# Myoelectric hand on a demonstration handle

**Who and why**
- Our dealers show powered hands to people who have lost a hand, before any socket is made. They need a working left hand, medium size, on a handle with its own battery.
- It has five powered digits, a powered thumb swing and a bending wrist. The same hand must later plug onto a patient's arm.
- 300 a year. Works cost under €3,000.

**Size and mass**
- Hand: 205 mm from wrist end to longest fingertip, 85 mm wide and 55 mm thick without the thumb, 60 mm wide over the last 10 mm at the wrist end, thumb's root included.
- Handle: 290 mm long, 48 mm across where gripped.
- Everything together: 1.2 kg.

**Movement**
- Fingers bend at least 80° and close in 1.3 s.
- Thumb swings at least 85°, full swing in 2 s.
- Wrist bends by hand 35° each way and locks in steps of 25° or finer. Unlocked, it can be left springy and still carry the level hand.

**Force**
- Key pinch of 15 N; 0.5 kg raised on any fingertip for a few seconds.
- With power off, the grip stays shut and bears, without damage:
  - 32 kg on a 25 mm strap round the root of any one finger
  - 90 kg hung over four fingers
  - 35 N against a key pinch

**Must fit**
- Prosthetic quick coupling: 36 mm across, 20 mm long, socket 42 mm across, four poles, 5 A.
- Supply 7.4 V, 37 W peak; one "open" and one "close" signal. On the handle, the demonstrator gives these with a thumb.
- Our charger: 9 to 12 V, 3.5 × 1.35 mm plug.
- Battery to IEC 62133-2.

**Use and service**
- Dry rooms; patients wear a glove over the hand.
- A dealer changes a damaged finger with hand tools, leaving the others in place.

The designer's answer:

**What a bag strap does to a knuckle**

The heaviest duty comes with the power off. A 25 mm strap round the finger's root starts 7 mm from the knuckle and pulls at 19.5 mm. So 314 N × 19.5 mm = 6.1 N·m. The motor's task is far smaller. A straight finger with 0.5 kg hung 33 mm past its last joint has a lever of 81 mm, plus 1.09 × 33 mm because the tip curls with the knuckle. That is 4.9 N × 117 mm = 0.57 N·m. Holding and driving differ tenfold, so the gear must hold by itself.

90 kg over four finger roots asks less of each finger: 221 N × 19.5 mm = 4.3 N·m. A straight wrist sees the whole pull at the same lever. Its lock is sized for 45 mm, to leave a margin: 883 N × 45 mm = 40 N·m.

**Motors in the fingers, not in the palm**

Motors in the palm could pull the fingers by cords. Even on a drum of 7 mm radius the strap load would keep 870 N in a cord for as long as the bag hangs, and the cord would creep. A motor in each finger's first segment, driving a worm, holds the load on metal and makes each finger a unit that a dealer can change.

The worm walks round a fixed bronze wheel of 25 teeth, module 0.5. Its 6 mm pitch diameter gives a lead angle of 4.8°, which should lock without a brake. The strap puts 6.1 N·m / 6.27 mm = 0.98 kN on the teeth. A 3 mm hardened pin, 4.4 mm from the spindle, keeps the wheel from turning and takes 1.4 kN.

A 10 mm motor with a 64:1 head and a 1:1 bevel pair gives 1600:1 with this wheel:

| Digit | Sum at 20% efficiency | Peak | Result |
|---|---|---|---|
| Index, middle, ring | 3 mN·m × 1600 × 0.2 | 0.96 N·m | 8 N, 33 mm past the last joint |
| Little | shorter motor, two thirds of the torque | 0.65 N·m | 6 N at the pad |
| Thumb | 4.2 mN·m × 1600 × 0.2 | 1.34 N·m | 17 N at 79 mm |

At 22,000 rpm each knuckle turns 82° a second. Continuous torque is 0.48 N·m, and 0.25 for the little finger, so 0.5 kg is a load for seconds.

Width sets the pitch. A 10 mm motor needs a 13 mm tube and a 15 mm knuckle block. At 18.5 mm pitch, 3.5 mm stay free between blocks for the covers' ribs, and the hand is about 76 mm wide.

**Tips that curl and give way**

A link bar could bend the middle joint, but a blow on a fingertip would go straight into the worm. A loop of 0.7 mm UHMWPE cord only pulls. It runs from a stud in the fixed wheel over an acetal roller to a pin in the tip, and a coil spring straightens the joint. A struck tip folds and returns. The thumb has no cord: pinching presses its outer joint onto a stop.

**A thumb drive that turns back on itself**

The thumb's swing axis stands 17 mm to the side of the hand's middle, leaning 10°. In line, its 14 mm gearhead and 24 mm motor would end 31.5 mm on the other side. With the thumb's lobe at 30.7 mm that makes 62 mm before any cover, over the 60 allowed. So the motor lies folded above the gearhead, joined by two 2:1 spur stages in a case 11 mm wide at the motor.

The ratio is 4 × 16 × 36 = 2304. It gives 0.7 N·m continuous, against about 0.08 N·m for 0.1 kg of thumb at 80 mm. The pinch force lies in the plane of the swing axis and does not load this drive. The worm runs in its own bush and plug. The gearhead's shaft floats in it on two flats and gives torque only.

**A wrist that locks at 40 N·m**

A friction joint of 13 mm radius would need 40 N·m / 13 mm = 3.1 kN of friction, or about 20 kN of clamping. A toothed lock needs none. A blade 1.9 mm thick drops into one of five notches, 20° apart. It carries 3.3 kN at 12.25 mm and bends with about 900 MPa, so bolt and sector are 420 stainless hardened to 48 HRC. A wide flat bolt cannot roll in its guide.

For the springy mode a pinion moves a rack against one preloaded spring that works both ways. Its 51 N at 7.5 mm gives 0.38 N·m from straight, against about 0.28 for the level hand.

**Carrying the hook load through the palm**

The four fingers screw to one plate with a thick spine. Three M4 screws and two dowels tie it to the frame, which stands on a platform over the wrist. These pieces are 7075-T6, milled: at 300 a year no casting tool pays, and the fits need machining anyway.

**What is moulded, what is printed**

Digit housings, caps, tip cores and palm covers are moulded in PA6-GF30. They repeat or need a smooth skin under a glove, and all have draft. Tip covers are moulded in TPU for grip. The wheel cover, lead clamp and battery cradle are printed in PA12, since nobody sees them and they would not repay tools. Wheels are hobbed bronze; worms are hardened and ground.

The cost aim settles two things. The five digits share one bracket, worm, wheel and cap. None has an encoder: motor current tells contact. Only the thumb's swing has an angle sensor.

**A torch for a handle**

The 42 mm coupling socket needs a wide head, which is poor to hold. So the handle is built like a torch: a 56 mm head, a 40 mm barrel and a screwed tail cap, turned from 6061. Two force-sensing pads lie under the demonstrator's thumb. The bought pack (7.4 V, 1.8 Ah) has its own protection and charge controller, so the charging socket needs no electronics.

**Wires across moving joints**

Each digit's two leads are potted in its bracket and cross the knuckle in a slack loop. A clamp on the spine holds the fingers' leads; the thumb's are tied to its carrier. Four wires, for supply and signals, pass the wrist close to its axis through nylon bushes. Every lead in the hand plugs into the board under the back cover.

**Building and mending it**

The handle is built by itself, battery first, and each digit as a unit. The hand goes together from the platform up: thumb drive, thumb, frame, fingers on their plate, board, wrist, palm cover and last the back cover. To change a finger, take off the back cover (three screws) and the lead clamp, unplug the finger and undo its one M3 screw from the palm side. The new finger's plug housing goes on once its leads are threaded. The thumb's carrier takes longer: it sits between platform and frame, so the frame must come off to lift it out.

**Check against the brief**

- Hand size: met. 183 mm long above the bending wrist, about 76 wide, 50 thick, 54 at the wrist end.
- Handle: met. 258 mm long; 40 mm barrel, 44 over the socket's nut.
- Mass: 950 g by estimate (hand 480, wrist 70, handle 400); to be weighed.
- Fingers: met. 90° in 1.1 s.
- Thumb swing: met. 95° in 1.7 s.
- Wrist: met. 40° each way, 20° steps, carries the level hand. The spring may last only about 100,000 full strokes; to be tested.
- Key pinch 15 N: met by calculation, 17 N, with the object 79 mm from the thumb's knuckle. Beyond 88 mm, near the thumb's end, it falls below 15.
- 0.5 kg on a fingertip: met by calculation, for seconds; the little finger has least in hand, 6 N against 4.9.
- Grip shut without power: to be tested, greased and shaken. The worms lock as long as their friction stays above tan 4.8° × cos 25° = 0.076. If one slips, it needs a smaller lead angle or a brake.
- 35 N against the pinch: to be tested together with the worm's lock. The strength is there: it loads the wheel with 0.44 kN, under half the strap's load.
- 32 kg on one finger: to be tested with two teeth bearing, missed with one. This is the wheel's limit. Two teeth share the load safely, but one alone would yield until its neighbour bears: it sees 2 × 280 = 560 MPa against 450 at yield. Before release, the wheel needs a stronger copper alloy; which one also runs well on the worm, and still locks with it, has to be tested, and it will cost more.
- 90 kg hook: to be tested with the wrist straight, missed with it bent. Bent 40° towards the palm, the pull lies about 80 mm from the wrist's axis; that is 70 N·m, more than the lock is sized for. The frame's front M2.5 screw is the tight spot, at an estimated 1.35 kN against 2.0 at yield. Before release, lock, frame, this screw and those between platform and wrist must be sized for the bent wrist's 70 N·m; how much they grow, and whether the bought coupling bears it, have to be worked out, and the wrist will be heavier.
- Coupling, signals and charger plug: met. The plug is 36 mm across and 20 mm long, its socket 42 mm, with four poles for 5 A; there is one pad for each signal, and the charging socket takes 3.5 × 1.35 mm and 9 to 12 V.
- 5 A, 37 W: missed with the fixed limits that the model has now. Five stalled digits would reach 4 × 0.95 + 1.35 = 5.15 A of motor current, and the swing motor's 0.95 A would make it 6.1 A. So before release the processor must be made to set the current limit of each motor's bridge, and to lower the others before one more starts, so that the six never add up to more than 4 A. A bridge draws no more than its motor carries. With 0.03 A for the electronics, a full pack then gives 4.03 A × 8.4 V = 34 W, which meets both limits. When all six run, each gets 65% of its own limit, which is still more than its continuous torque needs. A stalled digit must be switched off, since its worm is to hold it, and its share goes to the rest. The four fingers can press with full force together, at 3.8 A, and the thumb after them.
- IEC 62133-2: to be ordered with the pack.
- Dry rooms: met; there are no seals, so wet work needs the glove.
- Glove: not shown. How much force and speed it takes from the digits has to be measured; the pinch has only 2 N to spare and the little finger's lift about 1 N, and if the glove takes more, that digit needs a stronger motor.
- Finger change: met. One M3 screw holds each finger, and the others stay on the plate.
- Cost at 300 a year: not costed. Shared digit pieces, no finger encoders and printed small parts serve it, but quotes for all pieces and the assembly have to be added up against the €3,000 before release.

The model does not yet have the changes listed above as due before release: it still has the present bronze wheels, lock, frame, screws and fixed current limits.

One weakness lies outside the targets. The closed fingertips stay off the palm, so the long fingers do not press a bar thinner than about 30 mm. Whether the dealers must show thinner ones is a question for the buyer; if so, the tips must curl by more than 1.09 times the knuckle's angle.

design.py (build123d, millimetres) builds the pieces and their assembly, and ends with product, the parts list, where each made piece names the folder of its shop programs. Part 1 of 4:

FILE: design.py
"""Myoelectric left hand with five powered digits and a powered thumb swing, on a bending wrist and a torch-body handle."""
import functools
from collections import namedtuple
from math import acos, asin, atan, copysign, cos, degrees, pi, radians, sin, sqrt, tan

from build123d import *


# Hand frame: origin under the platform, Z to the fingertips, X to the little finger, Y to the back of the hand.
# Digit frame: origin on the knuckle spindle, X along it, Z along the digit, Y to its back. Tip frame: the same, on the hinge pin.
PX, NX, PY, NY, PZ, NZ = (1, 0, 0), (-1, 0, 0), (0, 1, 0), (0, -1, 0), (0, 0, 1), (0, 0, -1)
CUT, KEEP = Mode.SUBTRACT, Mode.INTERSECT
COARSE = {1.6: 0.35, 2: 0.4, 2.5: 0.45, 3: 0.5, 4: 0.7}
TIGHT = 0.02  # how much smaller a hole is than what is pressed into it
SPRING_PIN = 1  # hole for a coiled pin ISO 8750, which is a tenth larger when free
REAMER_ROOM, TAP_ROOM = 0.6, 1.6  # drilled past a reamer, and past a tap in pitches

Bore = namedtuple("Bore", "kind at way d depth sink pitch")


def drilled(at, way, d, depth, sink=0):
    return Bore("drill", at, way, d, depth, sink, 0)


def flat(at, way, d, depth, sink=0):
    return Bore("flat", at, way, d, depth, sink, 0)


def reamed(at, way, d, depth, sink=0):
    return Bore("ream", at, way, d, depth, sink, 0)


def tapped(at, way, d, depth, pitch=0):
    return Bore("tap", at, way, d, depth, 0, pitch or COARSE[d])


def spot(place, *p):
    """A point of a frame, in the frame that holds it."""
    return tuple((place * Pos(*p)).position)


def way(place, d):
    return tuple((place * Pos(*d)).position - place.position)


def facing(at, z_dir, x_dir=None):
    return Location(Plane(origin=at, x_dir=x_dir, z_dir=z_dir))


def polar(r, angle, z=0):
    return (r * cos(radians(angle)), r * sin(radians(angle)), z)


# ---- Pose
FLEX = {"index": 58, "middle": 72, "ring": 78, "little": 75, "thumb": 47}
THUMB_SWING, THUMB_REST = 62, 9  # the thumb's tip rests a little bent, so that its pad meets the index first
FINGER_RANGE, THUMB_RANGE, SWING_RANGE, WRIST_RANGE = 90, 88, 95, 40
TENDON_RATIO = 1.09

# ---- Skeleton
FINGERS = ("index", "middle", "ring", "little")
DIGITS = (*FINGERS, "thumb")
FINGER_PITCH = 18.5
KNUCKLE_X = {name: (k - 1.5) * FINGER_PITCH for k, name in enumerate(FINGERS)}
KNUCKLE_Z = {"index": 88, "middle": 90.5, "ring": 85.5, "little": 80.5}
LENGTH = {"index": 48, "middle": 48, "ring": 48, "little": 40.5, "thumb": 58}
MOTOR_Y, HINGE_Y = 12.5, 10.5
STRAP_W = 25  # of a bag that hangs on the fingers

# ---- Gearing
MODULE, PRESSURE, BACKLASH = 0.5, 20, 0.05
STRONG_PRESSURE = 25  # pressure angle of the worms and the wrist rack
WORM_D, WHEEL_TEETH, WHEEL_W, WORM_Z = 6, 25, 5, -9.3
WHEEL_BACKLASH = 0.08  # the centres add 0.02
THROAT_DEEP, THROAT_HALF = 0.22, 1.05  # the wheels' rims are hollow
HOB_D, HOB_PLUNGE = 6.5, 0.42  # a hob a little larger than the worm hollows their teeth, which wrap 65 degrees of it
WRAP_HALF = sqrt(HOB_PLUNGE * (HOB_D - HOB_PLUNGE))
LEAD_ANGLE = degrees(asin(MODULE / WORM_D))
LEAD = pi * MODULE / cos(radians(LEAD_ANGLE))
WORM_TIP, WORM_ROOT = WORM_D / 2 + MODULE, WORM_D / 2 - 1.25 * MODULE
SHAFT_D, JOURNAL_D, SHAFT_FLAT, SHAFT_END = 2, 1.97, 0.7, 2.1  # the shafts end this far short of the bevels' apex
BEVEL_TEETH, BEVEL_TOE, BEVEL_BACK, BEVEL_END, BEVEL_R, BEVEL_HUB = 12, 2, 3.9, 5.5, 3.35, 2
MOTOR_D, MOTOR_FACE, MOTOR_L, SHORT_MOTOR_L = 10, -1, 42, 34.5
NOSE_D, NOSE_L, FINE = 8, 2.5, 0.5  # gearhead noses; that of the swing gearhead is M8 x 0.5
NOSE_FLAT, NOSE_PLAY = 3.5, 0.02  # a flat on its nose turns each digit's motor to its lead way, and takes the torque
LEAD_OUT = (3.7, 7.9)  # where the leads leave the motor's rear

# ---- Worm, its bushes and the fixed wheel
LIMB_Y, LIMB_TOP, FLANGE_T = 4.6, 6.8, 0.5
LIMB_IN, LIMB_LOW = -4.3, -6.7
WORM_HALF, WORM_END, WORM_FLAT_FROM = LIMB_Y - FLANGE_T - 0.05, MOTOR_Y - SHAFT_END, LIMB_TOP + 0.1
WORM_CREST, WORM_NECK, THRUST_R = 2.9, 2.2, 1.6
WORM_OUT = [(0.8, LIMB_LOW + 0.2), (JOURNAL_D / 2, LIMB_LOW + 0.4), (JOURNAL_D / 2, -WORM_HALF), (THRUST_R, -WORM_HALF), (WORM_TIP, -WORM_CREST),
            (WORM_TIP, WORM_CREST), (THRUST_R, WORM_HALF), (JOURNAL_D / 2, WORM_HALF), (JOURNAL_D / 2, WORM_END - 0.2), (0.8, WORM_END)]
BUSH_SEAT, BUSH_BORE = 3.5, 2.01
BUSH_OUT = [(2.5, -FLANGE_T), (2.5, 0), (BUSH_SEAT / 2 + 0.01, 0), (BUSH_SEAT / 2 + 0.01, 1.9), (1.6, LIMB_TOP - LIMB_Y)]
PLUG_PITCH, PLUG_SEAT, PLUG_PILOT = 0.35, -4.7, 7.2  # the bore for the worm centres the plug and stops it, which leaves the worm 0.1 of end play
PLUG_OUT = [(3.75, LIMB_LOW), (NOSE_D / 2, LIMB_LOW + 0.2), (NOSE_D / 2, PLUG_SEAT - 0.6), (3.78, PLUG_SEAT - 0.45), (3.78, PLUG_SEAT), (PLUG_PILOT / 2 - 0.015, PLUG_SEAT),
            (PLUG_PILOT / 2 - 0.015, LIMB_IN), (2.3, LIMB_IN), (2.3, FLANGE_T - LIMB_Y)]
SWING_PLUG_SEAT, SWING_PLUG_RELIEF, SWING_PLUG_END = -9.3, (3.75, -8.4), -6.8  # this one is driven home on its head; its nose keeps the thread clear of the wheel
SWING_PLUG_OUT = [(4.4, SWING_PLUG_SEAT - 0.5), (4.4, SWING_PLUG_SEAT), (SWING_PLUG_RELIEF[0], SWING_PLUG_SEAT), SWING_PLUG_RELIEF, (NOSE_D / 2, SWING_PLUG_RELIEF[1]),
                  (NOSE_D / 2, SWING_PLUG_END - 0.2), (3.75, SWING_PLUG_END), (PLUG_OUT[-1][0], SWING_PLUG_END), PLUG_OUT[-1]]
SPINDLE_D, LOBE_R, TEETH_FROM, TEETH_TO = 3, 5.6, -36, 108
LOCK_PIN_D, LOCK_PIN_Y, LOCK_PIN_Z = 3, -4.4, 0.5  # the pin holds the wheel against all the load on a digit
LOBE_FLAT = 5.2  # blunts the lips of the pin's seat, which is open to the rim
CORD_D, TENDON_PIN_D = 0.7, 1.5
STUD_ANGLE, STUD_SEAT, STUD_ASIDE, STUD_D, STUD_DEEP = 100, 4.6, 2.5, 1.5, 3.4  # the stud's head shuts the tendon's bight in against the wheel, to 0.1
STUD, STUD_R = Rot(0, 0, STUD_ANGLE) * facing((STUD_SEAT, STUD_ASIDE, 0), PX, PZ), STUD_D / 2 - 0.015
STUD_OUT = [(STUD_R, -STUD_DEEP), (STUD_R, 0.8), (1.6, 0.8), (1.6, 1.05), (1.4, 1.2)]
WHEEL_HOLES = [reamed((x, y, WHEEL_W / 2), NZ, d, WHEEL_W + 0.5) for x, y, d in ((0, 0, SPINDLE_D), (-LOCK_PIN_Z, LOCK_PIN_Y, LOCK_PIN_D + 0.02))]
STUD_HOLE = drilled(spot(STUD, 0, 0, 0), way(STUD, NZ), STUD_D, STUD_DEEP)

# ---- Gear bracket
BRACKET_W, SLOT_W, PLATE_Z, COLLAR_Z, SPIGOT_Z, PALM_Y = 10, 3.9, 6, 7, 12.5, 3.3
WHEEL_ROOM, CHEEK_TOP, CHEEK_BLEND = WHEEL_W + 0.3, 7.9, 1.6
TAIL_Z = WORM_Z - BRACKET_W / 2
PLATE, SPIGOT = (7.5, 7.2, PALM_Y, 1.5), (6, 5.6, 4.8, 1.1)  # radius over the motor, half width below, underside, corner
COLLAR_SCREWS, COLLAR_SEAT = [(-3.6, 10), (3.6, 10)], 3.7
CAP_SCREW_Y, CAP_SEAT = 6.4, -15.2
BRACKET_HOLES = {
    "worm": [reamed((0, LIMB_Y, WORM_Z), PY, BUSH_SEAT, 2.7), flat((0, LIMB_LOW, WORM_Z), PY, PLUG_PILOT, LIMB_Y - LIMB_LOW),
             Bore("flat tap", (0, LIMB_LOW, WORM_Z), PY, NOSE_D, PLUG_SEAT - LIMB_LOW - TAP_ROOM * PLUG_PITCH, 0, PLUG_PITCH),
             *[tapped((x, SPIGOT[2], z), PY, 1.6, depth) for (x, z), depth in zip(COLLAR_SCREWS, (5.2, 4))]],
    "motor": [flat((0, MOTOR_Y, SPIGOT_Z), NZ, MOTOR_D + 0.1, SPIGOT_Z - MOTOR_FACE), flat((0, MOTOR_Y, MOTOR_FACE), NZ, 2 * NOSE_FLAT, NOSE_L + 0.5)],
    "spindle": [reamed((BRACKET_W / 2, 0, 0), NX, SPINDLE_D, BRACKET_W + 0.5, 3.5)],
    "cap": [tapped((0, CAP_SCREW_Y, TAIL_Z), PZ, 1.6, 3.4)]}

# ---- Knuckle block and spindle
BLOCK_W, BLOCK_FACE, BLOCK_BACK, BLOCK_BASE, BLOCK_EDGE = 15, -8, 3, -25.5, 3
POCKET_W, POCKET_FLOOR, POCKET_END, KEY_W, KEY_H = 10.3, -7, -16.1, 5, 1
KEY_END = BLOCK_BASE + 1.1  # the closed end of the keyway takes the pull on a finger
FINGER_SCREW_Z, FINGER_SCREW_SEAT, BLOCK_STEP = -20.5, -6, BLOCK_FACE + 0.3
BLOCK_NOSE = [(BLOCK_BACK, 4.5, 4), (-3, 4.5, 3), (-5.8, 2.9), (-7.5, 2.9), (BLOCK_FACE, -4)]
SPINDLE_HEAD, SPINDLE_R, SPINDLE_KEY, RELIEF_R, RELIEF = 1.2, 1.485, 1.5, 1.15, (-5.5, -5)
SPINDLE_PILOT = drilled((0, 0, BLOCK_W / 2), NZ, SPINDLE_KEY - 0.05, SPINDLE_HEAD + 0.4)
SPINDLE_HOLES = [flat((BLOCK_W / 2, 0, 0), NX, 4.6, SPINDLE_HEAD), reamed((BLOCK_W / 2, 0, 0), NX, SPINDLE_D, 3),
                 tapped((-POCKET_W / 2, 0, 0), NX, SPINDLE_D, 3.5)]
LOCK_PIN_HOLE = reamed((BLOCK_W / 2, LOCK_PIN_Y, LOCK_PIN_Z), NX, LOCK_PIN_D - TIGHT, BLOCK_W + 0.5)
GREASE_HOLES = [flat((BLOCK_W / 2, -4.9, -3.4), NX, 3.6, 1.2), drilled((BLOCK_W / 2 - 1.2, -4.9, -3.4), NX, 1.6, 1.3)]
SEAT_HOLES = [flat((0, BLOCK_FACE, FINGER_SCREW_Z), PY, 6, FINGER_SCREW_SEAT - BLOCK_FACE), drilled((0, FINGER_SCREW_SEAT, FINGER_SCREW_Z), PY, 3.2, 9)]
SPINDLE_OUT = [(1.15, -BLOCK_W / 2), (SPINDLE_R, 0.3 - BLOCK_W / 2), (SPINDLE_R, RELIEF[0]), (RELIEF_R, RELIEF[0]), (RELIEF_R, RELIEF[1]), (SPINDLE_R, RELIEF[1]),
               (SPINDLE_R, BLOCK_W / 2 - SPINDLE_HEAD), (2.2, BLOCK_W / 2 - SPINDLE_HEAD), (2.2, BLOCK_W / 2 - 0.2), (2, BLOCK_W / 2)]

# ---- Housing, cap and tip
DRAFT, SHUT_OFF = tan(radians(1)), tan(radians(3.5))
TUBE, COLLAR, COLLAR_END, TUBE_FROM = (6.5, 6.2, 4.3, 4.8), (7.2, 6.9, PALM_Y, 2), 14.2, 17.5
NOSE_HALF, NOSE_UNDER, NOSE_STOP, SPRING_SLOT = 5.9, -3.3, 3.5, 1.7
COLLAR_STEP, CORD_EDGE = COLLAR_END - 0.4, 1.5  # the end of the socket, and the radius of the edges that the tendon passes
RAMP_HALF, CORD_RAMPS = 1.8, [[(COLLAR_Z, 4.3), (9.5, 4.8)], [(COLLAR_STEP, 4.9), (19, 5.5)]]  # z, y: they lead the tendon over the collar's mouth and step
ROLLER_Y, ROLLER_BACK, ROLLER_R, ROLLER_HALF, ROLLER_BORE = 4.8, 9, 1.4, 2.1, 1.2
ROLLER_OUT = [(1.6, -ROLLER_HALF), (ROLLER_R, -0.9), (ROLLER_R, 0.9), (1.6, ROLLER_HALF)]
HOOK_A, HOOK_B, THUMB_HOOK, TENDON_PIN = (2.6, 2.9), (2.6, 17), (1.6, 24.5), (-2, 7.2)  # spring pins and tendon pin in the tip frame
HINGE_PIN, HINGE_KNURL = (2, 15), 1.3
TIP_SCREWS, TIP_SCREW_SEAT = [(-0.5, 12.8), (-0.5, 17)], 4.4
COVER_Z, TANG_KNEE, CORE_HALF, GATE_ROOM = 9, 21, 7.7, 0.6
# z, half width, underside, top; a cover's socket ends GATE_ROOM beyond, clear of the gate's stub
TANG = [(COVER_Z, 3.8, -4, 4.9), (TANG_KNEE, 3.2, -3.8, 3.4), (24, 2.7, -3.4, 1.2)]
THUMB_TANG = [(COVER_Z, 3.8, -3.9, 5.2), (TANG_KNEE, 3.4, -3.4, 4.2), (29.5, 2.4, -2.1, 1.9)]
CAP_WALL, CAP_BEND = 1.1, 2.5
NOSE_R, NOSE_END, NOSE_DOME = 5.1, 4.65, [(-6.6, 6.6), (-3, 6.1), (0.5, 4.7)]  # a finger's round nose turns under the hood of its tip; the dome: from the hinge, height over the motor's axis
FORK, THUMB_FORK = dict(rest=0, hook=HOOK_B, edge=0, radius=NOSE_R + 0.2), dict(rest=THUMB_REST, hook=THUMB_HOOK, edge=NOSE_STOP, radius=5.9)
# z, underside, top, half width, fullness
CORE_ROWS = [(-5.6, -2, 2.2, 6.9, 4.4), (-3.6, -4.6, 5, 7.3, 4.4), (0.2, -6, 6.8, 7.55, 4.1), (4.6, -6.1, 7.1, 7.25, 3.2), (COVER_Z, -5.8, 6.6, 6.5, 2.6)]
TIP_ROWS = [[CORE_ROWS[-1], (15, -5.7, 5.4, 5.6, 2.5), (21, -5.9, 4.85, 4.9, 2.5), (26, -6.3, 4.3, 4.7, 2.5), (31, -7.1, 2.6, 4.7, 2.5), (36.5, -8.2, -0.1, 4.8, 2.5), (42, -9, -2.1, 4.5, 2.2)]]
SHORT_ROWS = [[CORE_ROWS[-1], (14, -5.7, 5.7, 5.7, 2.5), (18.5, -5.7, 5, 5.2, 2.5), (22.5, -5.9, 4.2, 4.9, 2.5), (26.5, -6.8, 2.5, 4.8, 2.5), (31, -8.2, -0.1, 4.8, 2.5), (35.5, -9.4, -2.3, 4.4, 2.2)]]
INDEX_ROWS = [[CORE_ROWS[-1], (16, -5.6, 5.4, 5.5, 2.5), (23, -5.1, 5, 4.8, 2.5), (30, -4.6, 5.2, 4.8, 2.5)],  # a slight step down to the last joint, which ends in a long oval pad
              [(30, -4.45, 5.05, 4.55, 2.5), (35.5, -5.4, 3.8, 4.3, 2.5), (41.5, -7.8, 1.4, 3.9, 2.3), (48.5, -11, -1.7, 3.7, 2.5)]]
TIP_PAD, SHORT_PAD, INDEX_PAD = (-5, 38.5, 42, 2.2), (-5, 32, 42, 2.2), (-4.1, 42.5, 62, 0.6)  # y, z, lean, radius of the edge
NAIL = [(1, 1.7), (-1.3, 2.5, 0.7), (-1.8, 4.6), (-3.3, 5.7, 1.2), (-7.2, 16), (1, 16)]  # two creases and the flat of the nail, from the top of the last joint
TIP_NAIL, SHORT_NAIL, INDEX_NAIL = ([(y + u, z + v * stretch, *r) for u, v, *r in NAIL] for y, z, stretch in ((4.6, 25.7, 1), (4.5, 22.3, 0.8), (5.2, 31.5, 1.15)))
THUMB_CORE_ROWS = [(-6, -5.6, 7.4, 7.4, 4.5), (2, -5.4, 7.9, CORE_HALF, 4), (6, -5.3, 7.8, 7.4, 3.3), (COVER_Z, -5.1, 7.4, 6.7, 2.6)]
THUMB_CHEEK = [(-5, -5.2, 4.9), (6.6, -5.2, 5.5), (8.6, 5), (8.6, 10), (-6, 10), (-5.2, 3)]
THUMB_ROWS = [[THUMB_CORE_ROWS[-1], (13, -5.4, 6.7, 6.2, 2.6), (17, -5.7, 6, 5.9, 2.6), (21, -6, 5.4, 5.7, 2.6), (25, -6.3, 4.8, 5.6, 2.6),
               (30, -6.3, 4.2, 5.6, 2.6), (34.5, -5.4, 3.2, 5.3, 2.6), (37.5, -3.9, 2.2, 4.3, 2.5), (39, -2.4, 1.3, 2.8, 2.3), (39.5, -1.2, 0.3, 1.3, 2)]]
THUMB_NAIL = [(7, 22), (4.4, 22.5), (1.3, 40), (7, 40)]
RETURN_SPRING = dict(wire=0.3, outer=2.5, active_coils=22, free_length=11, fitted_length=17, ends="hooks")
THUMB_SPRING = dict(wire=0.55, outer=3.1, active_coils=28, free_length=19.4, fitted_length=21, ends="hooks")  # holds the tip on its stop with 17 N mm, and returns it with up to 45, against 2 to 5 of friction

# ---- Thumb swing: the axis frame has its origin in the swing wheel; the thumb points to -X at no swing
THUMB_X, LEAN, SWING_TEETH, SWING_W, SWING_CENTRES = -17, 10, 36, 3.6, 12.05
DRIVE_Y, DRIVE_Z, HEAD_FACE, HEAD_L, SWING_MOTOR_L = 3, 8.2, -6.5, 14, 24
AXIS = Pos(THUMB_X, DRIVE_Y, DRIVE_Z) * Rot(-LEAN, 0, 0) * Pos(0, -SWING_CENTRES, 0)
THUMB_OUT, THUMB_UP, PAD_X, CARRIER_BACK, CARRIER_FOOT, FOOT_H, ARM_FROM, ARM_TO, NECK_W = 15, 27.5, 3.5, 8.5, 4, 10.3, 41.5, 45.4, 8
THUMB_SEAT = facing((-THUMB_OUT, 0, THUMB_UP), NX, PY)
THUMB_BASE, THUMB_TOP, THUMB_SCREW_Y = -THUMB_OUT - PAD_X, THUMB_UP - ARM_FROM, -9.8
THUMB_STOP = [(*spot(Rot(THUMB_RANGE + 1, 0, 0), 0, PALM_Y, z)[1:], r) for z, r in ((5, 5), (8.4, 1))]  # cheeks that the bracket stalls on
SPIGOT_D, SPIGOT_FLAT, SPIGOT_TOP, BUSH_TOP = 6, 2.25, 10, -1.9  # two flats run from its collar to its top, and drive wheel and carrier
SPIGOT_COLLAR = (3.5, -1.2)  # the wheel is pressed down to it
SPIGOT_SOCKET, SOCKET_TOP = (SPIGOT_D / 2, SPIGOT_FLAT + 0.01), SPIGOT_TOP + 0.2
SWING_BUSH, PIVOT_BUSH, BOSS_R = (4, 8, 4), (3, 6, 4), 6  # sintered bushes: sold oversize, they close to H7 in H7 seats
PIVOT_PIN_OUT = [(1.3, 0), (1.5, 0.3), (1.5, ARM_TO - ARM_FROM - 0.3), (1.485, ARM_TO - ARM_FROM), (1.485, 7.8), (1.3, 8)]
CLAMP_X, CLAMP_Z, CLAMP_END, SLIT_W, SLIT_TOP = -4.6, 7, -6.8, 1.7, 13.3  # the carrier's foot is slit on one side; its screw only takes up the play on the flats
CLAMP_HOLES = [drilled((CLAMP_X, -NECK_W / 2, CLAMP_Z), PY, 2.2, NECK_W / 2 - 0.5), tapped((CLAMP_X, NECK_W / 2, CLAMP_Z), NY, 2, NECK_W / 2 + 0.2)]
SPIGOT_OUT = [(1.7, -5.8), (1.985, -5.5), (1.985, -SWING_W / 2), (SPIGOT_COLLAR[0], -SWING_W / 2), SPIGOT_COLLAR, (SPIGOT_D / 2 + 0.01, SPIGOT_COLLAR[1]),
              (SPIGOT_D / 2 + 0.01, CARRIER_FOOT - 0.5), (SPIGOT_D / 2 - 0.015, CARRIER_FOOT), (SPIGOT_D / 2 - 0.015, SPIGOT_TOP - 0.6), (2, SPIGOT_TOP)]
SWING_HUB_R, COLLAR_RECESS = 4.5, flat((0, 0, -SWING_W / 2), PZ, 2 * SPIGOT_COLLAR[0] + 0.2, SPIGOT_COLLAR[1] + SWING_W / 2)
HUB_BORE, HUB_SEAT, WORM_HUB_END = 3.5, 5, 7.7  # the worm runs in a bush and a plug of its own, which take all its side load and thrust
HUB_JOURNAL = HUB_BORE - 0.04
SWING_WORM_OUT = [*WORM_OUT[:6], (WORM_NECK, WORM_HALF), (HUB_JOURNAL / 2, WORM_HALF), (HUB_JOURNAL / 2, WORM_HUB_END - 0.3), (1.5, WORM_HUB_END)]
HUB_BUSH_OUT = [(3, -FLANGE_T), (3, 0), (HUB_SEAT / 2 + 0.01, 0), (HUB_SEAT / 2 + 0.01, 2.2), (2.3, 2.6)]
TANG_FLAT, TANG_PLAY, TANG_FROM, TANG_SOCKET = 0.7, 0.04, 5.1, 4.9  # the gearhead's shaft floats in the worm on two flats, and gives torque only
PLANET_CARRIER = (2.5, 1.5, 2.95)  # radius and faces: it keeps that shaft in the gearhead
SWING_WORM_PILOT = drilled((0, 0, WORM_HUB_END), NZ, 1.45, WORM_HUB_END - TANG_SOCKET + 0.6)
GUARD_T, GUARD_SCREWS, SHROUD_SCREW = 1.52, [(0.5, -15.8), (-5.5, -16)], (-10.2, -10)
GUARD_OUTLINE = [(11.5, 0, 3), (0, 2.8, 6), (-3.7, 2, 2), (-8.8, -19, 1), (2.5, -19, 2), (11.5, -11.5, 3)]
GUARD_HOLES, GUARD_HOLE_D = [(7, -2.8), (0.6, -1), (-1.6, -6.2), (4.8, -8.2), (-3, -11.6)], 4.2
GUARD_SCREW_HOLES = [drilled((y, z, 0), PZ, 2.2, 2, 4.5) for y, z in GUARD_SCREWS]
THUMB_BLOCK_HOLES = {"base": [tapped((0, THUMB_SCREW_Y, THUMB_BASE), PZ, 3, 5.8)],
                     "side": [*[tapped((-BLOCK_W / 2, y, z), PX, 2, 3.4) for y, z in GUARD_SCREWS], tapped((-BLOCK_W / 2, *SHROUD_SCREW), PX, 2, 4)],
                     "spindle": [tapped((BLOCK_W / 2, *SHROUD_SCREW), NX, 2, 4)]}
CARRIER_HOLES = {"foot": [drilled((0, 0, CARRIER_FOOT), PZ, 2 * SPIGOT_FLAT, SPIGOT_TOP - CARRIER_FOOT + 1, 5.2)],
                 "arm": [reamed((0, 0, ARM_TO), NZ, 3 - TIGHT, ARM_TO - ARM_FROM + 0.5, 3.5)],
                 "back": [drilled((CARRIER_BACK, 0, THUMB_UP - THUMB_SCREW_Y), NX, 3.2, 5, 6.8), *CLAMP_HOLES]}

# ---- Transfer gearbox: two stages of 2:1
SPUR_MODULE, PINION_TEETH, GEAR_TEETH, SPUR_SHIFT, SPUR_W = 0.3, 12, 24, 0.3, 1.8
SPUR_FLAT, SPUR_PLAY, IDLER_JOURNAL = 0.75, 0.015, 1.5  # the gears slide onto flats, up to the flats' ends
SPUR_CENTRES = SPUR_MODULE * (PINION_TEETH + GEAR_TEETH) / 2
IDLER_Z, SWING_MOTOR_Z = DRIVE_Z + SPUR_CENTRES, DRIVE_Z + 2 * SPUR_CENTRES
FLOOR_Z, CASE_X, CASE_WALL, CASE_W, CASE_TOP = 3, HEAD_FACE + HEAD_L, 1.5, 11, 25.4
LID_X, LID_T, STAGE_X, MOUNT_D = CASE_X + 5.8, 1.21, (CASE_X + 1.7, CASE_X + 3.8), 6
CASE_OUTLINE = [(DRIVE_Y + y, z, r) for y, z, r in [(-9, FLOOR_Z, 0), (9, FLOOR_Z, 0), (9, 12, 1.5), (CASE_W / 2, 12, 1.6), (CASE_W / 2, CASE_TOP, 1.5),
                                                   (-CASE_W / 2, CASE_TOP, 1.5), (-CASE_W / 2, 12, 1.6), (-9, 12, 1.5)]]
IDLER_GEARS, IDLER_R = [(x - CASE_X, x - CASE_X + SPUR_W) for x in STAGE_X], IDLER_JOURNAL / 2 - 0.015
IDLER_OUT = [(0.6, 0.1), (IDLER_R, 0.25), (IDLER_R, 1.3), (SHAFT_D / 2, 1.3), (SHAFT_D / 2, 5.7), (IDLER_R, 5.7), (IDLER_R, 6.85), (0.6, 7)]
IDLER_SEAT = 3
IDLER_BUSH_OUT = [((IDLER_SEAT + TIGHT) / 2, 0), ((IDLER_SEAT + TIGHT) / 2, 1), (1.4, 1.2)]
LID_SCREWS = [(DRIVE_Y - 6.8, 10), (DRIVE_Y + 6.8, 10), (DRIVE_Y, 23.75)]
CASE_FEET = [(CASE_X + 3, DRIVE_Y - 6.8), (CASE_X + 3, DRIVE_Y + 6.8)]
CASE_HOLES = {"face": [tapped((CASE_X + CASE_WALL, DRIVE_Y, SWING_MOTOR_Z), NX, MOUNT_D, 2.6, FINE), reamed((CASE_X + CASE_WALL, DRIVE_Y, DRIVE_Z), NX, MOUNT_D + 0.02, 2),
                       reamed((CASE_X + CASE_WALL, DRIVE_Y, IDLER_Z), NX, IDLER_SEAT, 2)],
              "lid": [tapped((LID_X, y, z), NX, 1.6, 3.6) for y, z in LID_SCREWS],
              "feet": [tapped((x, y, FLOOR_Z), PZ, 2, 3.8) for x, y in CASE_FEET]}
LID_HOLES = [reamed((DRIVE_Y, IDLER_Z, LID_T), NZ, IDLER_SEAT, 2), *[drilled((y, z, LID_T), NZ, 1.7, 2) for y, z in LID_SCREWS]]

# ---- Skin of the palm: z, half width, palm, back, fullness of palm and of back
RIM_Z, LEDGE_Z, CUFF_Z, SEAM_Y, PALM_EDGE, SKIN = 2, 6, 9.3, 3, -2.4, 1.6
SKIN_ROWS = [(CUFF_Z, 23, -25, 20, 2.1, 2.5), (20, 24.6, -23.7, 21.3, 2.2, 2.8), (30, 27.2, -21.6, 22.7, 2.3, 3),
             (44, 32, -16.6, 24.2, 2.7, 3.3), (57, 36, -10.6, 24.6, 3.6, 3.6), (68, 37.7, -8.8, 23.8, 4, 3.7), (78, 37.6, -8, 21.4, 4, 3.6), (88, 36, -8, 16.5, 4, 3.4), (98, 33, -8, 10, 4, 3.3)]
HOOD_Y, HOOD_END, HOOD_ROOM = 13, 8, 8.2
HOOD_ROWS = [(-26, 3.5), (-19, 7), (-11, 9.1), (-3, 9.8), (3, 9.8), (6.5, 9.5), (HOOD_END, 9.1)]  # from the knuckle, radius
COVER_SCREWS = [(-24, 57.5, 20.4), (26, 51, 18.4), (0.5, 6.5, 18.5)]  # x, z, seat
HOOD_INSIDE = [(-19, 5.4), (-11, 7.7), (-3, HOOD_ROOM), (3, HOOD_ROOM), (HOOD_END + 1, HOOD_ROOM)]
COVER_BOSS_R, DIVIDER_HALF = 3.7, 0.7
THUMB_OPENING = [(0, -20), (9, -20), (9, 15), (11, 45), (11, 53), (SEAM_Y, 63), (0, 63)]
PALM_TABS = [((22.4, 19), (24.1, 26)), ((26.8, 35), (29.2, 42))]  # they reach under the back cover, which holds the palm cover's free side
PALM_SCREW = (0.5, 30, -19.9)
TONGUE_END = {0: KNUCKLE_Z["middle"] + BLOCK_BASE + 3.2, FINGER_PITCH: KNUCKLE_Z["ring"] + BLOCK_BASE + 3.7}  # x, z: two tongues lie between the knuckle blocks
HAND_SWITCH = facing(polar(24.2, -54, 13.5), polar(1, -54), polar(1, 36))
SWITCH_BODY, SWITCH_TRAVEL, SWITCH_FLOOR, SWITCH_BOSS = (8.6, 4.4, 4.5), 2, -1.2, -3.4
SHROUD_BELL = [(13.6, 1), (14.4, 3.6), (16.9, 6.8, 8), (22, 23, 12), (22, 32.5, 10), (15, 42.6, 4), (11.5, 45)]  # radius, up
SHROUD_HALF, SHROUD_GAP, SHROUD_RIM, SHROUD_TOP, SHROUD_SKIRT, FLARE_RISE = 10.8, 9.1, (1.7, 4.1), 44, 13.1, 0.18
SHROUD_EDGE = [(-2, 7), (0, 9), (0, 15), (3, 19)]  # the cheeks' rear edge keeps clear of the swing motor
WHEEL_COVER_R, WHEEL_COVER_TOP, WHEEL_COVER_SCREW, TAB_T = 11.5, 3.3, (-3.5, -13, LEDGE_Z), 1.2  # its tab and screw lie under the palm cover

# ---- Frame
RIB_X, POST_X, FRAME_BACK, FRAME_FRONT, BAR_Z, BROW_Z, FLANGE_Z = (-2, 3), (16.2, 20), 12, -5.5, (45, 59.5), 53, (56, 60.5)
FRONT_FOOT, FRONT_FOOT_SEAT = (0.5, -19.2, LEDGE_Z), 2.6  # the hook load pulls 1.35 kN on its A4-80 screw, which yields at 2
FRAME_FEET, BACK_FOOT_X = [(5.6, 14.4, FLOOR_Z), (18.1, 1, FLOOR_Z)], 8.2
PLATE_BACK, SPINE_BACK, SPINE_TOP, PLATE_FOOT, FLANGE_ROOM = 8, 11.5, -23, BAR_Z[0] + 0.2, 4.8  # a spine behind the seats carries the hook load
PLATE_SCREWS, PLATE_DOWELS = [(2.2, 55.5), (15.8, 55.5), (9, 49)], [(1.2, 48.2), (16.8, 48.2)]
HORN_TOP, SEAT_R = -13.5, PLATE[0] + 0.4  # each seat reaches up on both sides of its knuckle cap
BOARD_Y, BOARD_T, BOARD_SCREWS = 13.5, 1, [(0.5, 19), (0.5, 42), (18.1, 35)]
BOARD_OUTLINE = [(-14, 14, 1), (14, 14, 1), (21.5, 32, 2), (22.5, 48, 1), (-22.5, 48, 1), (-21.5, 32, 2)]
SENSOR_T, SENSOR_OUTLINE, SENSOR_SCREWS = 0.8, [(-20, -4.8, 1), (-2.5, -4.8, 1), (-2.5, 2.7, 1), (-20, 2.7, 1)], [(-5, -2.8), (-5, 0.7)]
SENSOR_PADS, SENSOR_WAY_Z = (-10.5, 1.2), 61.8
SOCKETS = {"supply": ("J1", 13.35, 29), "index": ("J2", -19.2, 44.6), "middle": ("J3", -5.3, 44.6), "ring": ("J4", 9, 44.6), "little": ("J5", 18.5, 44.6),
           "thumb": ("J6", -16, 34), "swing": ("J7", -7, 44.2), "sensor": ("J8", -12.25, 44.6), "switch": ("J9", 6.5, 42)}  # reference, x, z
LEAD_X, LEAD_Z, LEAD_GRIP, LEAD_SCREWS = {"index": -17.3, "middle": -6, "ring": 12.5, "little": 18.5}, 59.5, 1.4, (-2.5, 9)  # a bar clamps the fingers' leads to the spine
PIVOT_BUSH_UP = ARM_TO + 0.15
FRAME_HOLES = {"feet": [tapped(FRONT_FOOT, PZ, 2.5, 5.4), *[tapped(foot, PZ, 2.5, 8) for foot in FRAME_FEET]],
               "back": [*[tapped((x, BLOCK_BACK, z), NY, 4, 6.6) for x, z in PLATE_SCREWS], *[reamed((x, BLOCK_BACK, z), NY, 3 - TIGHT, 4.2) for x, z in PLATE_DOWELS],
                        *[tapped((x, BOARD_Y, z), NY, 2, 5.3) for x, z in BOARD_SCREWS]],
               "covers": [tapped((COVER_SCREWS[2][0], 17, COVER_SCREWS[2][1]), NY, 2.5, 4.6), tapped((PALM_SCREW[0], -18.3, PALM_SCREW[1]), PY, 2.5, 5.4)],
               "top": [tapped((x, y, FLANGE_Z[1]), NZ, 1.6, 5.3) for x, y in SENSOR_SCREWS],
               "pivot": [reamed(spot(AXIS, 0, 0, 52), way(AXIS, NZ), PIVOT_BUSH[1], 7)]}
PLATE_HOLES = [*[tapped((KNUCKLE_X[f], BLOCK_BACK - KEY_H, KNUCKLE_Z[f] + FINGER_SCREW_Z), PY, 3, 7.2) for f in FINGERS],
               *[drilled((x, SPINE_BACK, z), NY, 4.3, 9, 9.1) for x, z in PLATE_SCREWS], *[reamed((x, BLOCK_BACK, z), PY, 3.02, 4.5) for x, z in PLATE_DOWELS],
               *[tapped((x, BLOCK_BACK, z), PY, 2.5, 9.5) for x, z, _ in COVER_SCREWS[:2]], *[tapped((x, SPINE_BACK, LEAD_Z), NY, 2, 4) for x in LEAD_SCREWS],
               drilled((SENSOR_PADS[0], SPINE_BACK, SENSOR_WAY_Z), NY, 2.8, 9, 3.8)]

# ---- Wrist
WRIST_Z, BASE_R, BASE_FLAT, BASE_TOP, BASE_Z, EAR_X = -11, 25.5, 22, -17, -29, 13.1
EAR_R, EAR_STOP, EAR_FOOT, BASE_EDGE = 16, 14, -18, 2.5  # the ears' slopes stop the platform, then curve down to the flats; their edge is round
FLUTE_R, FLUTE_DEEP, FLUTE_ANGLE = 6.5, 1, 55  # a hollow blend on each side of the two flats
SUPPORT_X, SUPPORT_HALF, SUPPORT_R, FORK_X = (-13, 7), 11, 8, (-1, 4)
SECTOR_R, SECTOR_W, NOTCH_W, NOTCH_DEEP, NOTCH_STEP = 13, 6, 2, 1.5, 20  # 900 MPa in the blade and 720 in a tooth at 40 N m
PINION_FLOOR, TROUGH_Z, SECTOR_FLOOR, GUIDE_FLOOR, SLIDE_PLAY = -20.5, -22, WRIST_Z - SECTOR_R - 0.2, -27.3, 0.025
BOLT_W, BOLT_X, BUTTON_TOP, BOLT_STOP, BOLT_TRAVEL = 12, (-31, -7.2), -18.2, -14.3, SECTOR_W + 0.5  # a flat bolt, which cannot roll
BLADE_TOP, BUTTON_BACK = WRIST_Z - SECTOR_R + NOTCH_DEEP, BOLT_STOP - BOLT_TRAVEL
BLADE_NOSE, BLADE_PLAY, BOLT_CHAMFER = SUPPORT_X[0] + 0.2, 0.04, 1.6  # the chamfers clear the round corners of the guide
BOLT_HOLES = [flat((BUTTON_BACK, y, -21.3), NX, 4.9, 9.4) for y in (-2.75, 2.75)]  # for two springs
STOP_SCREW, STOP_SCREW_L, STOP_DOG = (-14.5, 4.9, -25.8), 8, (2, 1.5)  # the tip of the dog that keeps the bolt in
# The bolt is free only while it is pressed. For the sprung mode a second finger pushes the latch pin in, and the bolt hooks behind its head;
# the next press lets the pin jump out
LATCH, LATCH_TOP, LATCH_STROKE, LATCH_SEAT, LATCH_COLLAR = (-19.5, BOLT_W / 2 + 0.1, STOP_SCREW[2]), -24.1, 2, 2.9, (7.1, 7.9)
LATCH_STEM, LATCH_BUTTON = 2.5, 4.5  # their bores
LATCH_OUT = [(LATCH_STEM / 2 - 0.03, 0), (LATCH_STEM / 2 - 0.03, 0.6), (0.9, 0.6), (0.9, 2.1), (LATCH_STEM / 2 - 0.03, 2.1), (LATCH_STEM / 2 - 0.03, LATCH_COLLAR[0]),
             *[(LATCH_BUTTON / 2 - 0.1, z) for z in LATCH_COLLAR], (1.4, LATCH_COLLAR[1]), *[(r, LATCH_COLLAR[1] + SPRING_PIN + LATCH_STROKE) for r in (1.4, LATCH_BUTTON / 2 - 0.1)],
             (LATCH_BUTTON / 2 - 0.1, 15.5), (1.65, 16)]
LATCH_KEEPER = (LATCH[0] + 2, LATCH[1] + LATCH_COLLAR[1] + SPRING_PIN / 2, BASE_Z)
WRIST_MODULE, WRIST_TEETH, RACK_GAPS = 0.6, 25, 4
WRIST_PITCH_R = WRIST_MODULE * WRIST_TEETH / 2
WRIST_PIN, PIN_THREAD, PIN_SEAT, PIN_KEY, PIN_RELIEF = 5, 6, 23.2, 3, (2.65, 22.3)  # a shouldered pin screws into the ear over the button
WRIST_DOWEL, PIVOT_BORE, PIVOT_END = 16, WRIST_PIN + 0.03, 4.3  # a pull dowel goes before it, and is pressed into a blind hole in the other ear
WRIST_PIN_OUT = [(2.1, PIVOT_END), (WRIST_PIN / 2 - 0.01, 4.8), (WRIST_PIN / 2 - 0.01, 19.8), (2.7, 19.8), (PIN_THREAD / 2, 20.1), (PIN_THREAD / 2, PIN_RELIEF[1]), PIN_RELIEF,
                 (PIN_RELIEF[0], PIN_SEAT), (3.6, PIN_SEAT), (3.6, 25), (3.4, 25.2)]
WRIST_PIN_PILOT = drilled((0, 0, WRIST_PIN_OUT[-1][1]), NZ, PIN_KEY - 0.05, 2.4)
RACK_X, RACK_W, RACK_HALF, RACK_TRAVEL, RACK_PITCH_Z = 9.85, 4.1, 15.5, WRIST_PITCH_R * radians(WRIST_RANGE), WRIST_Z - WRIST_PITCH_R
RACK_CORNER = 1.9  # its ends run into the round ends of its guide
CENTRING_SPRING = dict(wire=1.1, outer=6.2, active_coils=15, free_length=33.2, fitted_length=26.4, ends="closed and ground")  # 0.38 N m from straight, against 0.28 of the level hand's weight
WINDOW_HALF, RACK_SPRING_Z = CENTRING_SPRING["fitted_length"] / 2, GUIDE_FLOOR + CENTRING_SPRING["outer"] / 2 + 0.05
PINION_ROOM = WINDOW_HALF + 3.3  # half its length: the spring goes in through it
# The pair gives 12 N with the bolt home and 21 pressed; at 40 degrees the centring spring makes the greased bolt drag by 11 N
LOCK_SPRING = dict(wire=0.5, outer=4.7, active_coils=13, free_length=25, fitted_length=BOLT_TRAVEL + BOLT_HOLES[0].depth, ends="closed")
LATCH_SPRING = dict(wire=0.25, outer=3.6, active_coils=4, free_length=8, fitted_length=LATCH_COLLAR[0] - LATCH_SEAT, ends="closed")  # 1 to 1.5 N
FRONT_SCREW, SUPPORT_SCREW, SUPPORT_DOWEL, WIRE_WAY, PINION_SCREWS = (-4.5, -5.6, RIM_Z), (-2.9, 6.5), (4.5, 7.5), (2, -6), (-4.6, 4.6)
WIRE_HOLE, WIRE_BUSH_BORE = 4.5, 3.5
WIRE_BUSH_OUT = [(2.6, -0.5), (2.6, 0), (WIRE_HOLE / 2 - 0.02, 0), (WIRE_HOLE / 2 - 0.02, 5.75), (2, 5.95)]
COUPLING_D, COUPLING_L, SOCKET_D, COUPLING_TOP = 36, 20, 42, BASE_Z + 1  # the common prosthetic quick coupling
COUPLING_SCREWS, COUPLING_SEAT = [(x, y) for x in (-3.3, 3.3) for y in (14.8, -14.8)], -23
SUPPORT_HOLES = {"top": [tapped((*FRONT_SCREW[:2], 0), NZ, 4, 7), tapped((*SUPPORT_SCREW, 0), NZ, 3, 5.8)], "dowel": [reamed((*SUPPORT_DOWEL, 0), NZ, 2.02, 3.2)],
                 "lock": [reamed((SUPPORT_X[0], 0, WRIST_Z), PX, PIVOT_BORE, SUPPORT_X[1] - SUPPORT_X[0] + 0.5, 5.6)],
                 "pinion": [tapped((SUPPORT_X[1], y, WRIST_Z), NX, 1.6, 3.8) for y in PINION_SCREWS]}
PINION_W = 6
PINION_HOLES = [h for y in PINION_SCREWS for h in (flat((0, y, PINION_W), NZ, 3.2, 3), drilled((0, y, PINION_W - 3), NZ, 1.7, 3.5))]
BASE_HOLES = {"top": [drilled((WIRE_WAY[0], 0, TROUGH_Z), NZ, WIRE_HOLE, 7),
                      *[h for x, y in COUPLING_SCREWS for h in (flat((x, y, BASE_TOP), NZ, 5.8, BASE_TOP - COUPLING_SEAT), drilled((x, y, COUPLING_SEAT), NZ, 3.2, 6))]],
              "under": [flat((RACK_X + x, s * (WINDOW_HALF - 1.5), BASE_Z), PZ, 3.2, PINION_FLOOR + 0.1 - BASE_Z) for x in (-2.6, 2.6) for s in (-1, 1)],  # square the spring's seats
              "pins": [flat((-BASE_R, 0, WRIST_Z), PX, 7.4, BASE_R - PIN_SEAT), tapped((-PIN_SEAT, 0, WRIST_Z), PX, PIN_THREAD, 4.2, FINE),
                       reamed((-PIN_SEAT, 0, WRIST_Z), PX, PIVOT_BORE, PIN_SEAT - EAR_X + 0.5), reamed((EAR_X, 0, WRIST_Z), PX, WRIST_PIN - TIGHT, PIVOT_END + WRIST_DOWEL - EAR_X)],
              "keeper": [drilled(LATCH_KEEPER, PZ, SPRING_PIN, 8.2)],
              "latch": [flat((LATCH[0], BASE_FLAT, LATCH[2]), NY, LATCH_BUTTON, BASE_FLAT - LATCH[1] - LATCH_SEAT), reamed((LATCH[0], LATCH[1] + LATCH_SEAT, LATCH[2]), NY, LATCH_STEM, 5),
                        flat((STOP_SCREW[0], BASE_FLAT, STOP_SCREW[2]), NY, 3.4, 8), tapped((STOP_SCREW[0], BASE_FLAT - 8, STOP_SCREW[2]), NY, 3, 9)]}
HOUSING_END, HOUSING_HALF, HOUSING_TOP, HOUSING_R = THUMB_X + SWING_PLUG_SEAT, 5.5, DRIVE_Z + 5.2, 3
PLATFORM_HOLES = {"under": [flat((*FRONT_FOOT[:2], 0), PZ, 4.7, FRONT_FOOT_SEAT), drilled((*FRONT_FOOT[:2], FRONT_FOOT_SEAT), PZ, 2.7, 4),
                            *[drilled((x, y, 0), PZ, 2.7, z + 0.5, 5.7) for x, y, z in FRAME_FEET], *[drilled((x, y, 0), PZ, 2.2, 3.5, 4.6) for x, y in CASE_FEET],
                            drilled((*WIRE_WAY, 0), PZ, WIRE_HOLE, LEDGE_Z + 0.5), drilled((*FRONT_SCREW[:2], 0), PZ, 4.2, 2.5)],
                  "dowel": [reamed((*SUPPORT_DOWEL, 0), PZ, 2 - TIGHT, 3.2)],
                  "front": [flat((*FRONT_SCREW[:2], HOUSING_TOP), NZ, 7.3, HOUSING_TOP - FRONT_SCREW[2]), tapped(WHEEL_COVER_SCREW, NZ, 1.6, 3.4)],
                  "top": [drilled((*SUPPORT_SCREW, FLOOR_Z), NZ, 3.2, 3.5, 6.8)],
                  "plug": [flat((HOUSING_END, DRIVE_Y, DRIVE_Z), PX, NOSE_D - FINE, THUMB_X + LIMB_Y - HOUSING_END), tapped((HOUSING_END, DRIVE_Y, DRIVE_Z), PX, NOSE_D, 3.1, PLUG_PITCH),
                           reamed((THUMB_X + LIMB_Y, DRIVE_Y, DRIVE_Z), PX, HUB_SEAT, 2.6)],
                  "head": [Bore("flat tap", (HEAD_FACE, DRIVE_Y, DRIVE_Z), NX, NOSE_D, 3.3, 0, FINE)],
                  "pivot": [Bore("flat ream", spot(AXIS, 0, 0, BUSH_TOP), way(AXIS, NZ), *SWING_BUSH[1:], 0, 0)]}

# ---- Handle
ADAPTER_TOP, BEZEL_TOP, HEAD_TOP, HEAD_END, SLEEVE_END = BASE_Z - 0.3, -33.5, -50, -90, -140
BARREL_END, TAIL_END = -272, -287
HEAD_R, BARREL_R, BARREL_BORE, SLEEVE_R, SLEEVE_BORE = 28, 20, 17, 21, 19.96

BEZEL_THREAD, BARREL_THREAD, TAIL_THREAD, TORCH_PITCH, SHOULDER_Z = 52, 38, 36, 1, -85
ADAPTER_OUT = [(23.5, -48), (23.95, -47.5), (23.95, BEZEL_TOP), (26.5, BEZEL_TOP), (26.5, ADAPTER_TOP - 0.8), (25.7, ADAPTER_TOP)]
ADAPTER_IN = [(SOCKET_D / 2 + 0.05, -48), (SOCKET_D / 2 + 0.05, ADAPTER_TOP - 0.5), (SOCKET_D / 2 + 0.55, ADAPTER_TOP)]
BEZEL_OUT = [(25.3, -56), (BEZEL_THREAD / 2, -55.3), (BEZEL_THREAD / 2, HEAD_TOP - 1.5), (25.3, HEAD_TOP - 1.5), (25.3, HEAD_TOP), (27.3, HEAD_TOP), (27.7, HEAD_TOP + 0.4), (27.7, BEZEL_TOP - 2), (26.8, BEZEL_TOP)]
BEZEL_IN = [(23, -56), (23, -49), (24, -48.4), (24, BEZEL_TOP - 0.5), (24.5, BEZEL_TOP)]
HEAD_CURVE, KNURL = [(21, HEAD_END), (26, -77), (HEAD_R, -61.5)], (-58, -51.5)
KNURL_LINES, KNURL_DEEP, KNURL_EDGE = 140, 0.08, (HEAD_R - 0.25, KNURL[0] - 0.7, KNURL[0])  # a straight knurl, and the fine groove that it ends in
HEAD_IN = [(BARREL_R + 0.1, HEAD_END), (BARREL_R + 0.1, SHOULDER_Z), (BARREL_THREAD / 2, SHOULDER_Z), (BARREL_THREAD / 2, -77), (23, -77), (25.5, -64), (25.5, -58), (BEZEL_THREAD / 2, -58), (BEZEL_THREAD / 2, HEAD_TOP)]
BARREL_OUT = [(BARREL_R - 0.4, BARREL_END), (BARREL_R, BARREL_END + 0.4), (BARREL_R, SHOULDER_Z), (18.3, SHOULDER_Z), (18.3, SHOULDER_Z + 1.5), (BARREL_THREAD / 2, SHOULDER_Z + 1.5), (BARREL_THREAD / 2, -77.7), (18.3, -77)]
BARREL_IN = [(TAIL_THREAD / 2, BARREL_END), (TAIL_THREAD / 2, BARREL_END + 10), (17.5, BARREL_END + 10), (17.5, BARREL_END + 13), (BARREL_BORE, BARREL_END + 14), (BARREL_BORE, -77)]
TAIL_OUT = [(BARREL_R - 1.5, TAIL_END), (BARREL_R, TAIL_END + 1.5), (BARREL_R, BARREL_END), (17.3, BARREL_END), (17.3, BARREL_END + 1.5), (TAIL_THREAD / 2, BARREL_END + 1.5), (TAIL_THREAD / 2, BARREL_END + 7.3), (17.3, BARREL_END + 8)]
TAIL_IN = [(0, TAIL_END + 4), (15, TAIL_END + 4), (15, BARREL_END + 8)]
BEZEL_SCREW_Z, BEZEL_ANGLES = -42.5, (-90, 0, 90, 180)
BEZEL_HOLES = [drilled(polar(27.7, a, BEZEL_SCREW_Z), polar(-1, a), 2.7, 4.2, 6.1) for a in BEZEL_ANGLES]
ADAPTER_HOLES = [tapped(polar(24, a, BEZEL_SCREW_Z), polar(-1, a), 2.5, 4) for a in BEZEL_ANGLES]
PANEL_ANGLE, PAD_ANGLE, JACK_Z, SLIDE_Z, LABEL_Z, PAD_Z, PAD_D, PAD_FLOOR, JACK_SEAT = -44, -95, -104.5, -117, -131, (-106, -125), 13.5, 18.4, 21
SLIDE_SLOT = (9.4, 5.6)
POWER_SWITCH, POWER_SWITCH_SLOT = (12.7, 6.6, 6.4), (14.5, 6.7)
JACK_D, JACK_PITCH, JACK_BODY, JACK_NUT = 8, 0.75, (5, -12), (11, 2)
PANEL_HOLES = [drilled(polar(BARREL_R, PANEL_ANGLE, JACK_Z), polar(-1, PANEL_ANGLE), JACK_D + 0.1, 4.5)]
PAD_HOLES = [h for z in PAD_Z for h in (flat(polar(BARREL_R, PAD_ANGLE, z), polar(-1, PAD_ANGLE), PAD_D + 0.5, BARREL_R - PAD_FLOOR), drilled(polar(PAD_FLOOR, PAD_ANGLE, z), polar(-1, PAD_ANGLE), 5, 2.5))]
BATTERY, FOAM_T, FOAM_ROOM, LEAD_SLOT = (24, 16, 90), 5, 3.5, ((-4.5, 0), (4.5, 0), 7)
BATTERY_TOP = TAIL_IN[0][1] + FOAM_ROOM + BATTERY[2]  # with the tail cap off, the pack stands 7.5 out of the barrel
CRADLE_OUT = [(17.35, TAIL_OUT[-1][1] + 0.1), (17.35, BARREL_END + 13.25), (BARREL_BORE - 0.25, BARREL_END + 14.45), (BARREL_BORE - 0.25, BATTERY_TOP + FOAM_ROOM + 2.5)]


# ---- Sketches and features that many pieces share

def outline(corners):
    """A closed outline through corners (u, v) or (u, v, radius)."""
    with BuildSketch() as sketch:
        with BuildLine():
            Polyline(*[c[:2] for c in corners], close=True)
        make_face()
        for u, v, radius in (c for c in corners if len(c) > 2 and c[2]):
            fillet(sketch.vertices().sort_by_distance((u, v, 0))[0], radius)
    return sketch.sketch


def box(u0, u1, v0, v1, radius=0):
    return outline([(u0, v0, radius), (u1, v0, radius), (u1, v1, radius), (u0, v1, radius)])


def disc(radius, u=0, v=0):
    with BuildSketch() as sketch:
        with Locations((u, v)):
            Circle(radius)
    return sketch.sketch


def slot(a, b, width):
    with BuildSketch() as sketch:
        SlotCenterPoint(((a[0] + b[0]) / 2, (a[1] + b[1]) / 2), b, width)
    return sketch.sketch


def dee(radius, half, under, corner, centre=MOTOR_Y):
    """A digit's section: round over the motor, with flanks that lean in toward the palm."""
    with BuildSketch() as sketch:
        with BuildLine():
            Polyline((-radius, centre), (-half, under), (half, under), (radius, centre))
            ThreePointArc((radius, centre), (0, centre + radius), (-radius, centre))
        make_face()
        if corner:
            fillet(sketch.vertices().group_by(Axis.Y)[0], corner)
    return sketch.sketch


def oval_points(half, under, top, mid, n_under, n_top, count=24):
    """Points round a full oval; n = 2 is an ellipse."""
    points = []
    for k in range(count):
        c, s = cos(2 * pi * k / count), sin(2 * pi * k / count)
        n, high = (n_top, top - mid) if s > 0 else (n_under, mid - under)
        r = (abs(c) ** n + abs(s) ** n) ** (-1 / n)
        points.append((half * r * c, mid + high * r * s))
    return points


def smooth(points):
    with BuildSketch() as sketch:
        with BuildLine():
            Spline(*points, periodic=True)
        make_face()
    return sketch.sketch


def oval(points):
    """The same with even parameters, so that the sections of a loft match point for point."""
    return Face(Wire(Edge.make_spline([Vector(*p) for p in points], periodic=True, parameters=list(range(len(points) + 1)))))


def along_x(sketch, x0, x1, mode=Mode.ADD):
    """Extrudes a sketch in (y, z)."""
    extrude(Plane.YZ.offset(x0) * sketch, x1 - x0, dir=PX, mode=mode)


def along_y(sketch, y0, y1, mode=Mode.ADD):
    """Extrudes a sketch in (x, z)."""
    extrude(Plane.XZ.offset(-y0) * sketch, y1 - y0, dir=PY, mode=mode)


def through_y(sections, mode=Mode.ADD):
    """Lofts through (y, sketch in (x, z)) pairs."""
    loft([Plane.XZ.offset(-y) * sketch for y, sketch in sections], mode=mode)


def along_z(sketch, z0, z1, mode=Mode.ADD, on=Location()):
    extrude(on * Pos(0, 0, z0) * sketch, z1 - z0, dir=way(on, PZ), mode=mode)


def through(sections, mode=Mode.ADD, ruled=False):
    """Lofts through (z, sketch) pairs."""
    loft([Pos(0, 0, z) * sketch for z, sketch in sections], ruled=ruled, mode=mode)


def turn(outside, inside=0, mode=Mode.ADD):
    """Revolves a profile of (radius, z) about Z; inside is a profile too, or the bore's radius."""
    inside = inside if isinstance(inside, list) else [(inside, outside[0][1]), (inside, outside[-1][1])]
    revolve(Plane.XZ * outline(outside + inside[::-1]), Axis.Z, mode=mode)


def drill_depth(h):
    """How deep the drill's full diameter goes before the reamer or tap."""
    return h.depth + (TAP_ROOM * h.pitch if h.pitch else REAMER_ROOM * ("ream" in h.kind))


def bore(holes):
    for h in holes:
        r, deep = h.d / 2, drill_depth(h)
        core = (h.d - h.pitch) / 2 if h.pitch else r - 0.05 * ("ream" in h.kind)
        steps = [(h.sink / 2, 0), (r, h.sink / 2 - r)] if h.sink else [(r, 0)]
        steps += [(r, h.depth)] + ([(core, h.depth), (core, deep)] if deep > h.depth else [])
        point = 0 if "flat" in h.kind else 0.6 * core
        revolve(facing(h.at, h.way) * (Plane.XZ * outline([(0, 0), *steps, (0, deep + point)])), Axis(h.at, h.way), mode=CUT)


def gear_radius(module, teeth, shift=0, helix=0):
    return module * (teeth / cos(radians(helix)) / 2 + 1 + shift)


def flank(module, teeth, shift=0, helix=0, pressure=PRESSURE, backlash=BACKLASH, past=0):
    """An involute tooth from root to tip, as (radius, half angle)."""
    slant = cos(radians(helix))
    alpha, pitch_r = atan(tan(radians(pressure)) / slant), module * teeth / slant / 2
    base, tip = pitch_r * cos(alpha), gear_radius(module, teeth, shift, helix)
    root, involute = tip - 2.25 * module, lambda a: tan(a) - a
    half = (module * (pi / 2 + 2 * shift * tan(radians(pressure))) - backlash) / slant / (2 * pitch_r) + involute(alpha)
    start = max(root, base)
    radii = [root] * (root < base) + [start + (tip + past - start) * f for f in (0, 0.4, 1)]
    return [(r, degrees(half - involute(acos(min(base / r, 1))))) for r in radii]


def gear(module, teeth, shift=0, helix=0, pressure=PRESSURE, backlash=BACKLASH):
    """A gear's section, with a tooth on +X."""
    side, step = flank(module, teeth, shift, helix, pressure, backlash), 360 / teeth
    with BuildSketch() as sketch:
        with BuildLine():
            for k in range(teeth):
                rise, fall = ([polar(r, k * step + s * a) for r, a in side] for s in (-1, 1))
                for points in (rise, fall):
                    ThreePointArc(*points[-3:])
                    if len(points) > 3:
                        Line(*points[:2])
                Line(rise[-1], fall[-1])
                Line(fall[0], polar(side[0][0], (k + 1) * step - side[0][1]))
        make_face()
    return sketch.sketch


def tooth_gap(side, teeth):
    """The gap between two such flanks, on +X."""
    rise, fall = ([polar(r, s * (180 / teeth - a)) for r, a in side] for s in (-1, 1))
    with BuildSketch() as sketch:
        with BuildLine():
            for points in (rise, fall):
                ThreePointArc(points[0], *points[-2:])
            Line(rise[0], fall[0])
            Polyline(rise[-1], (side[-1][0] + MODULE, 0), fall[-1])
        make_face()
    return sketch.sketch


def wheel_blank(teeth, width):
    throat = gear_radius(MODULE, teeth, helix=LEAD_ANGLE)
    rim = throat + THROAT_DEEP
    with BuildPart() as blank:
        with BuildSketch(Plane.XZ):
            with BuildLine():
                ThreePointArc((rim, -THROAT_HALF), (throat, 0), (rim, THROAT_HALF))
                Polyline((rim, THROAT_HALF), (rim, width / 2), (0, width / 2), (0, -width / 2), (rim, -width / 2), (rim, -THROAT_HALF))
            make_face()
        revolve(axis=Axis.Z)
    return blank.part
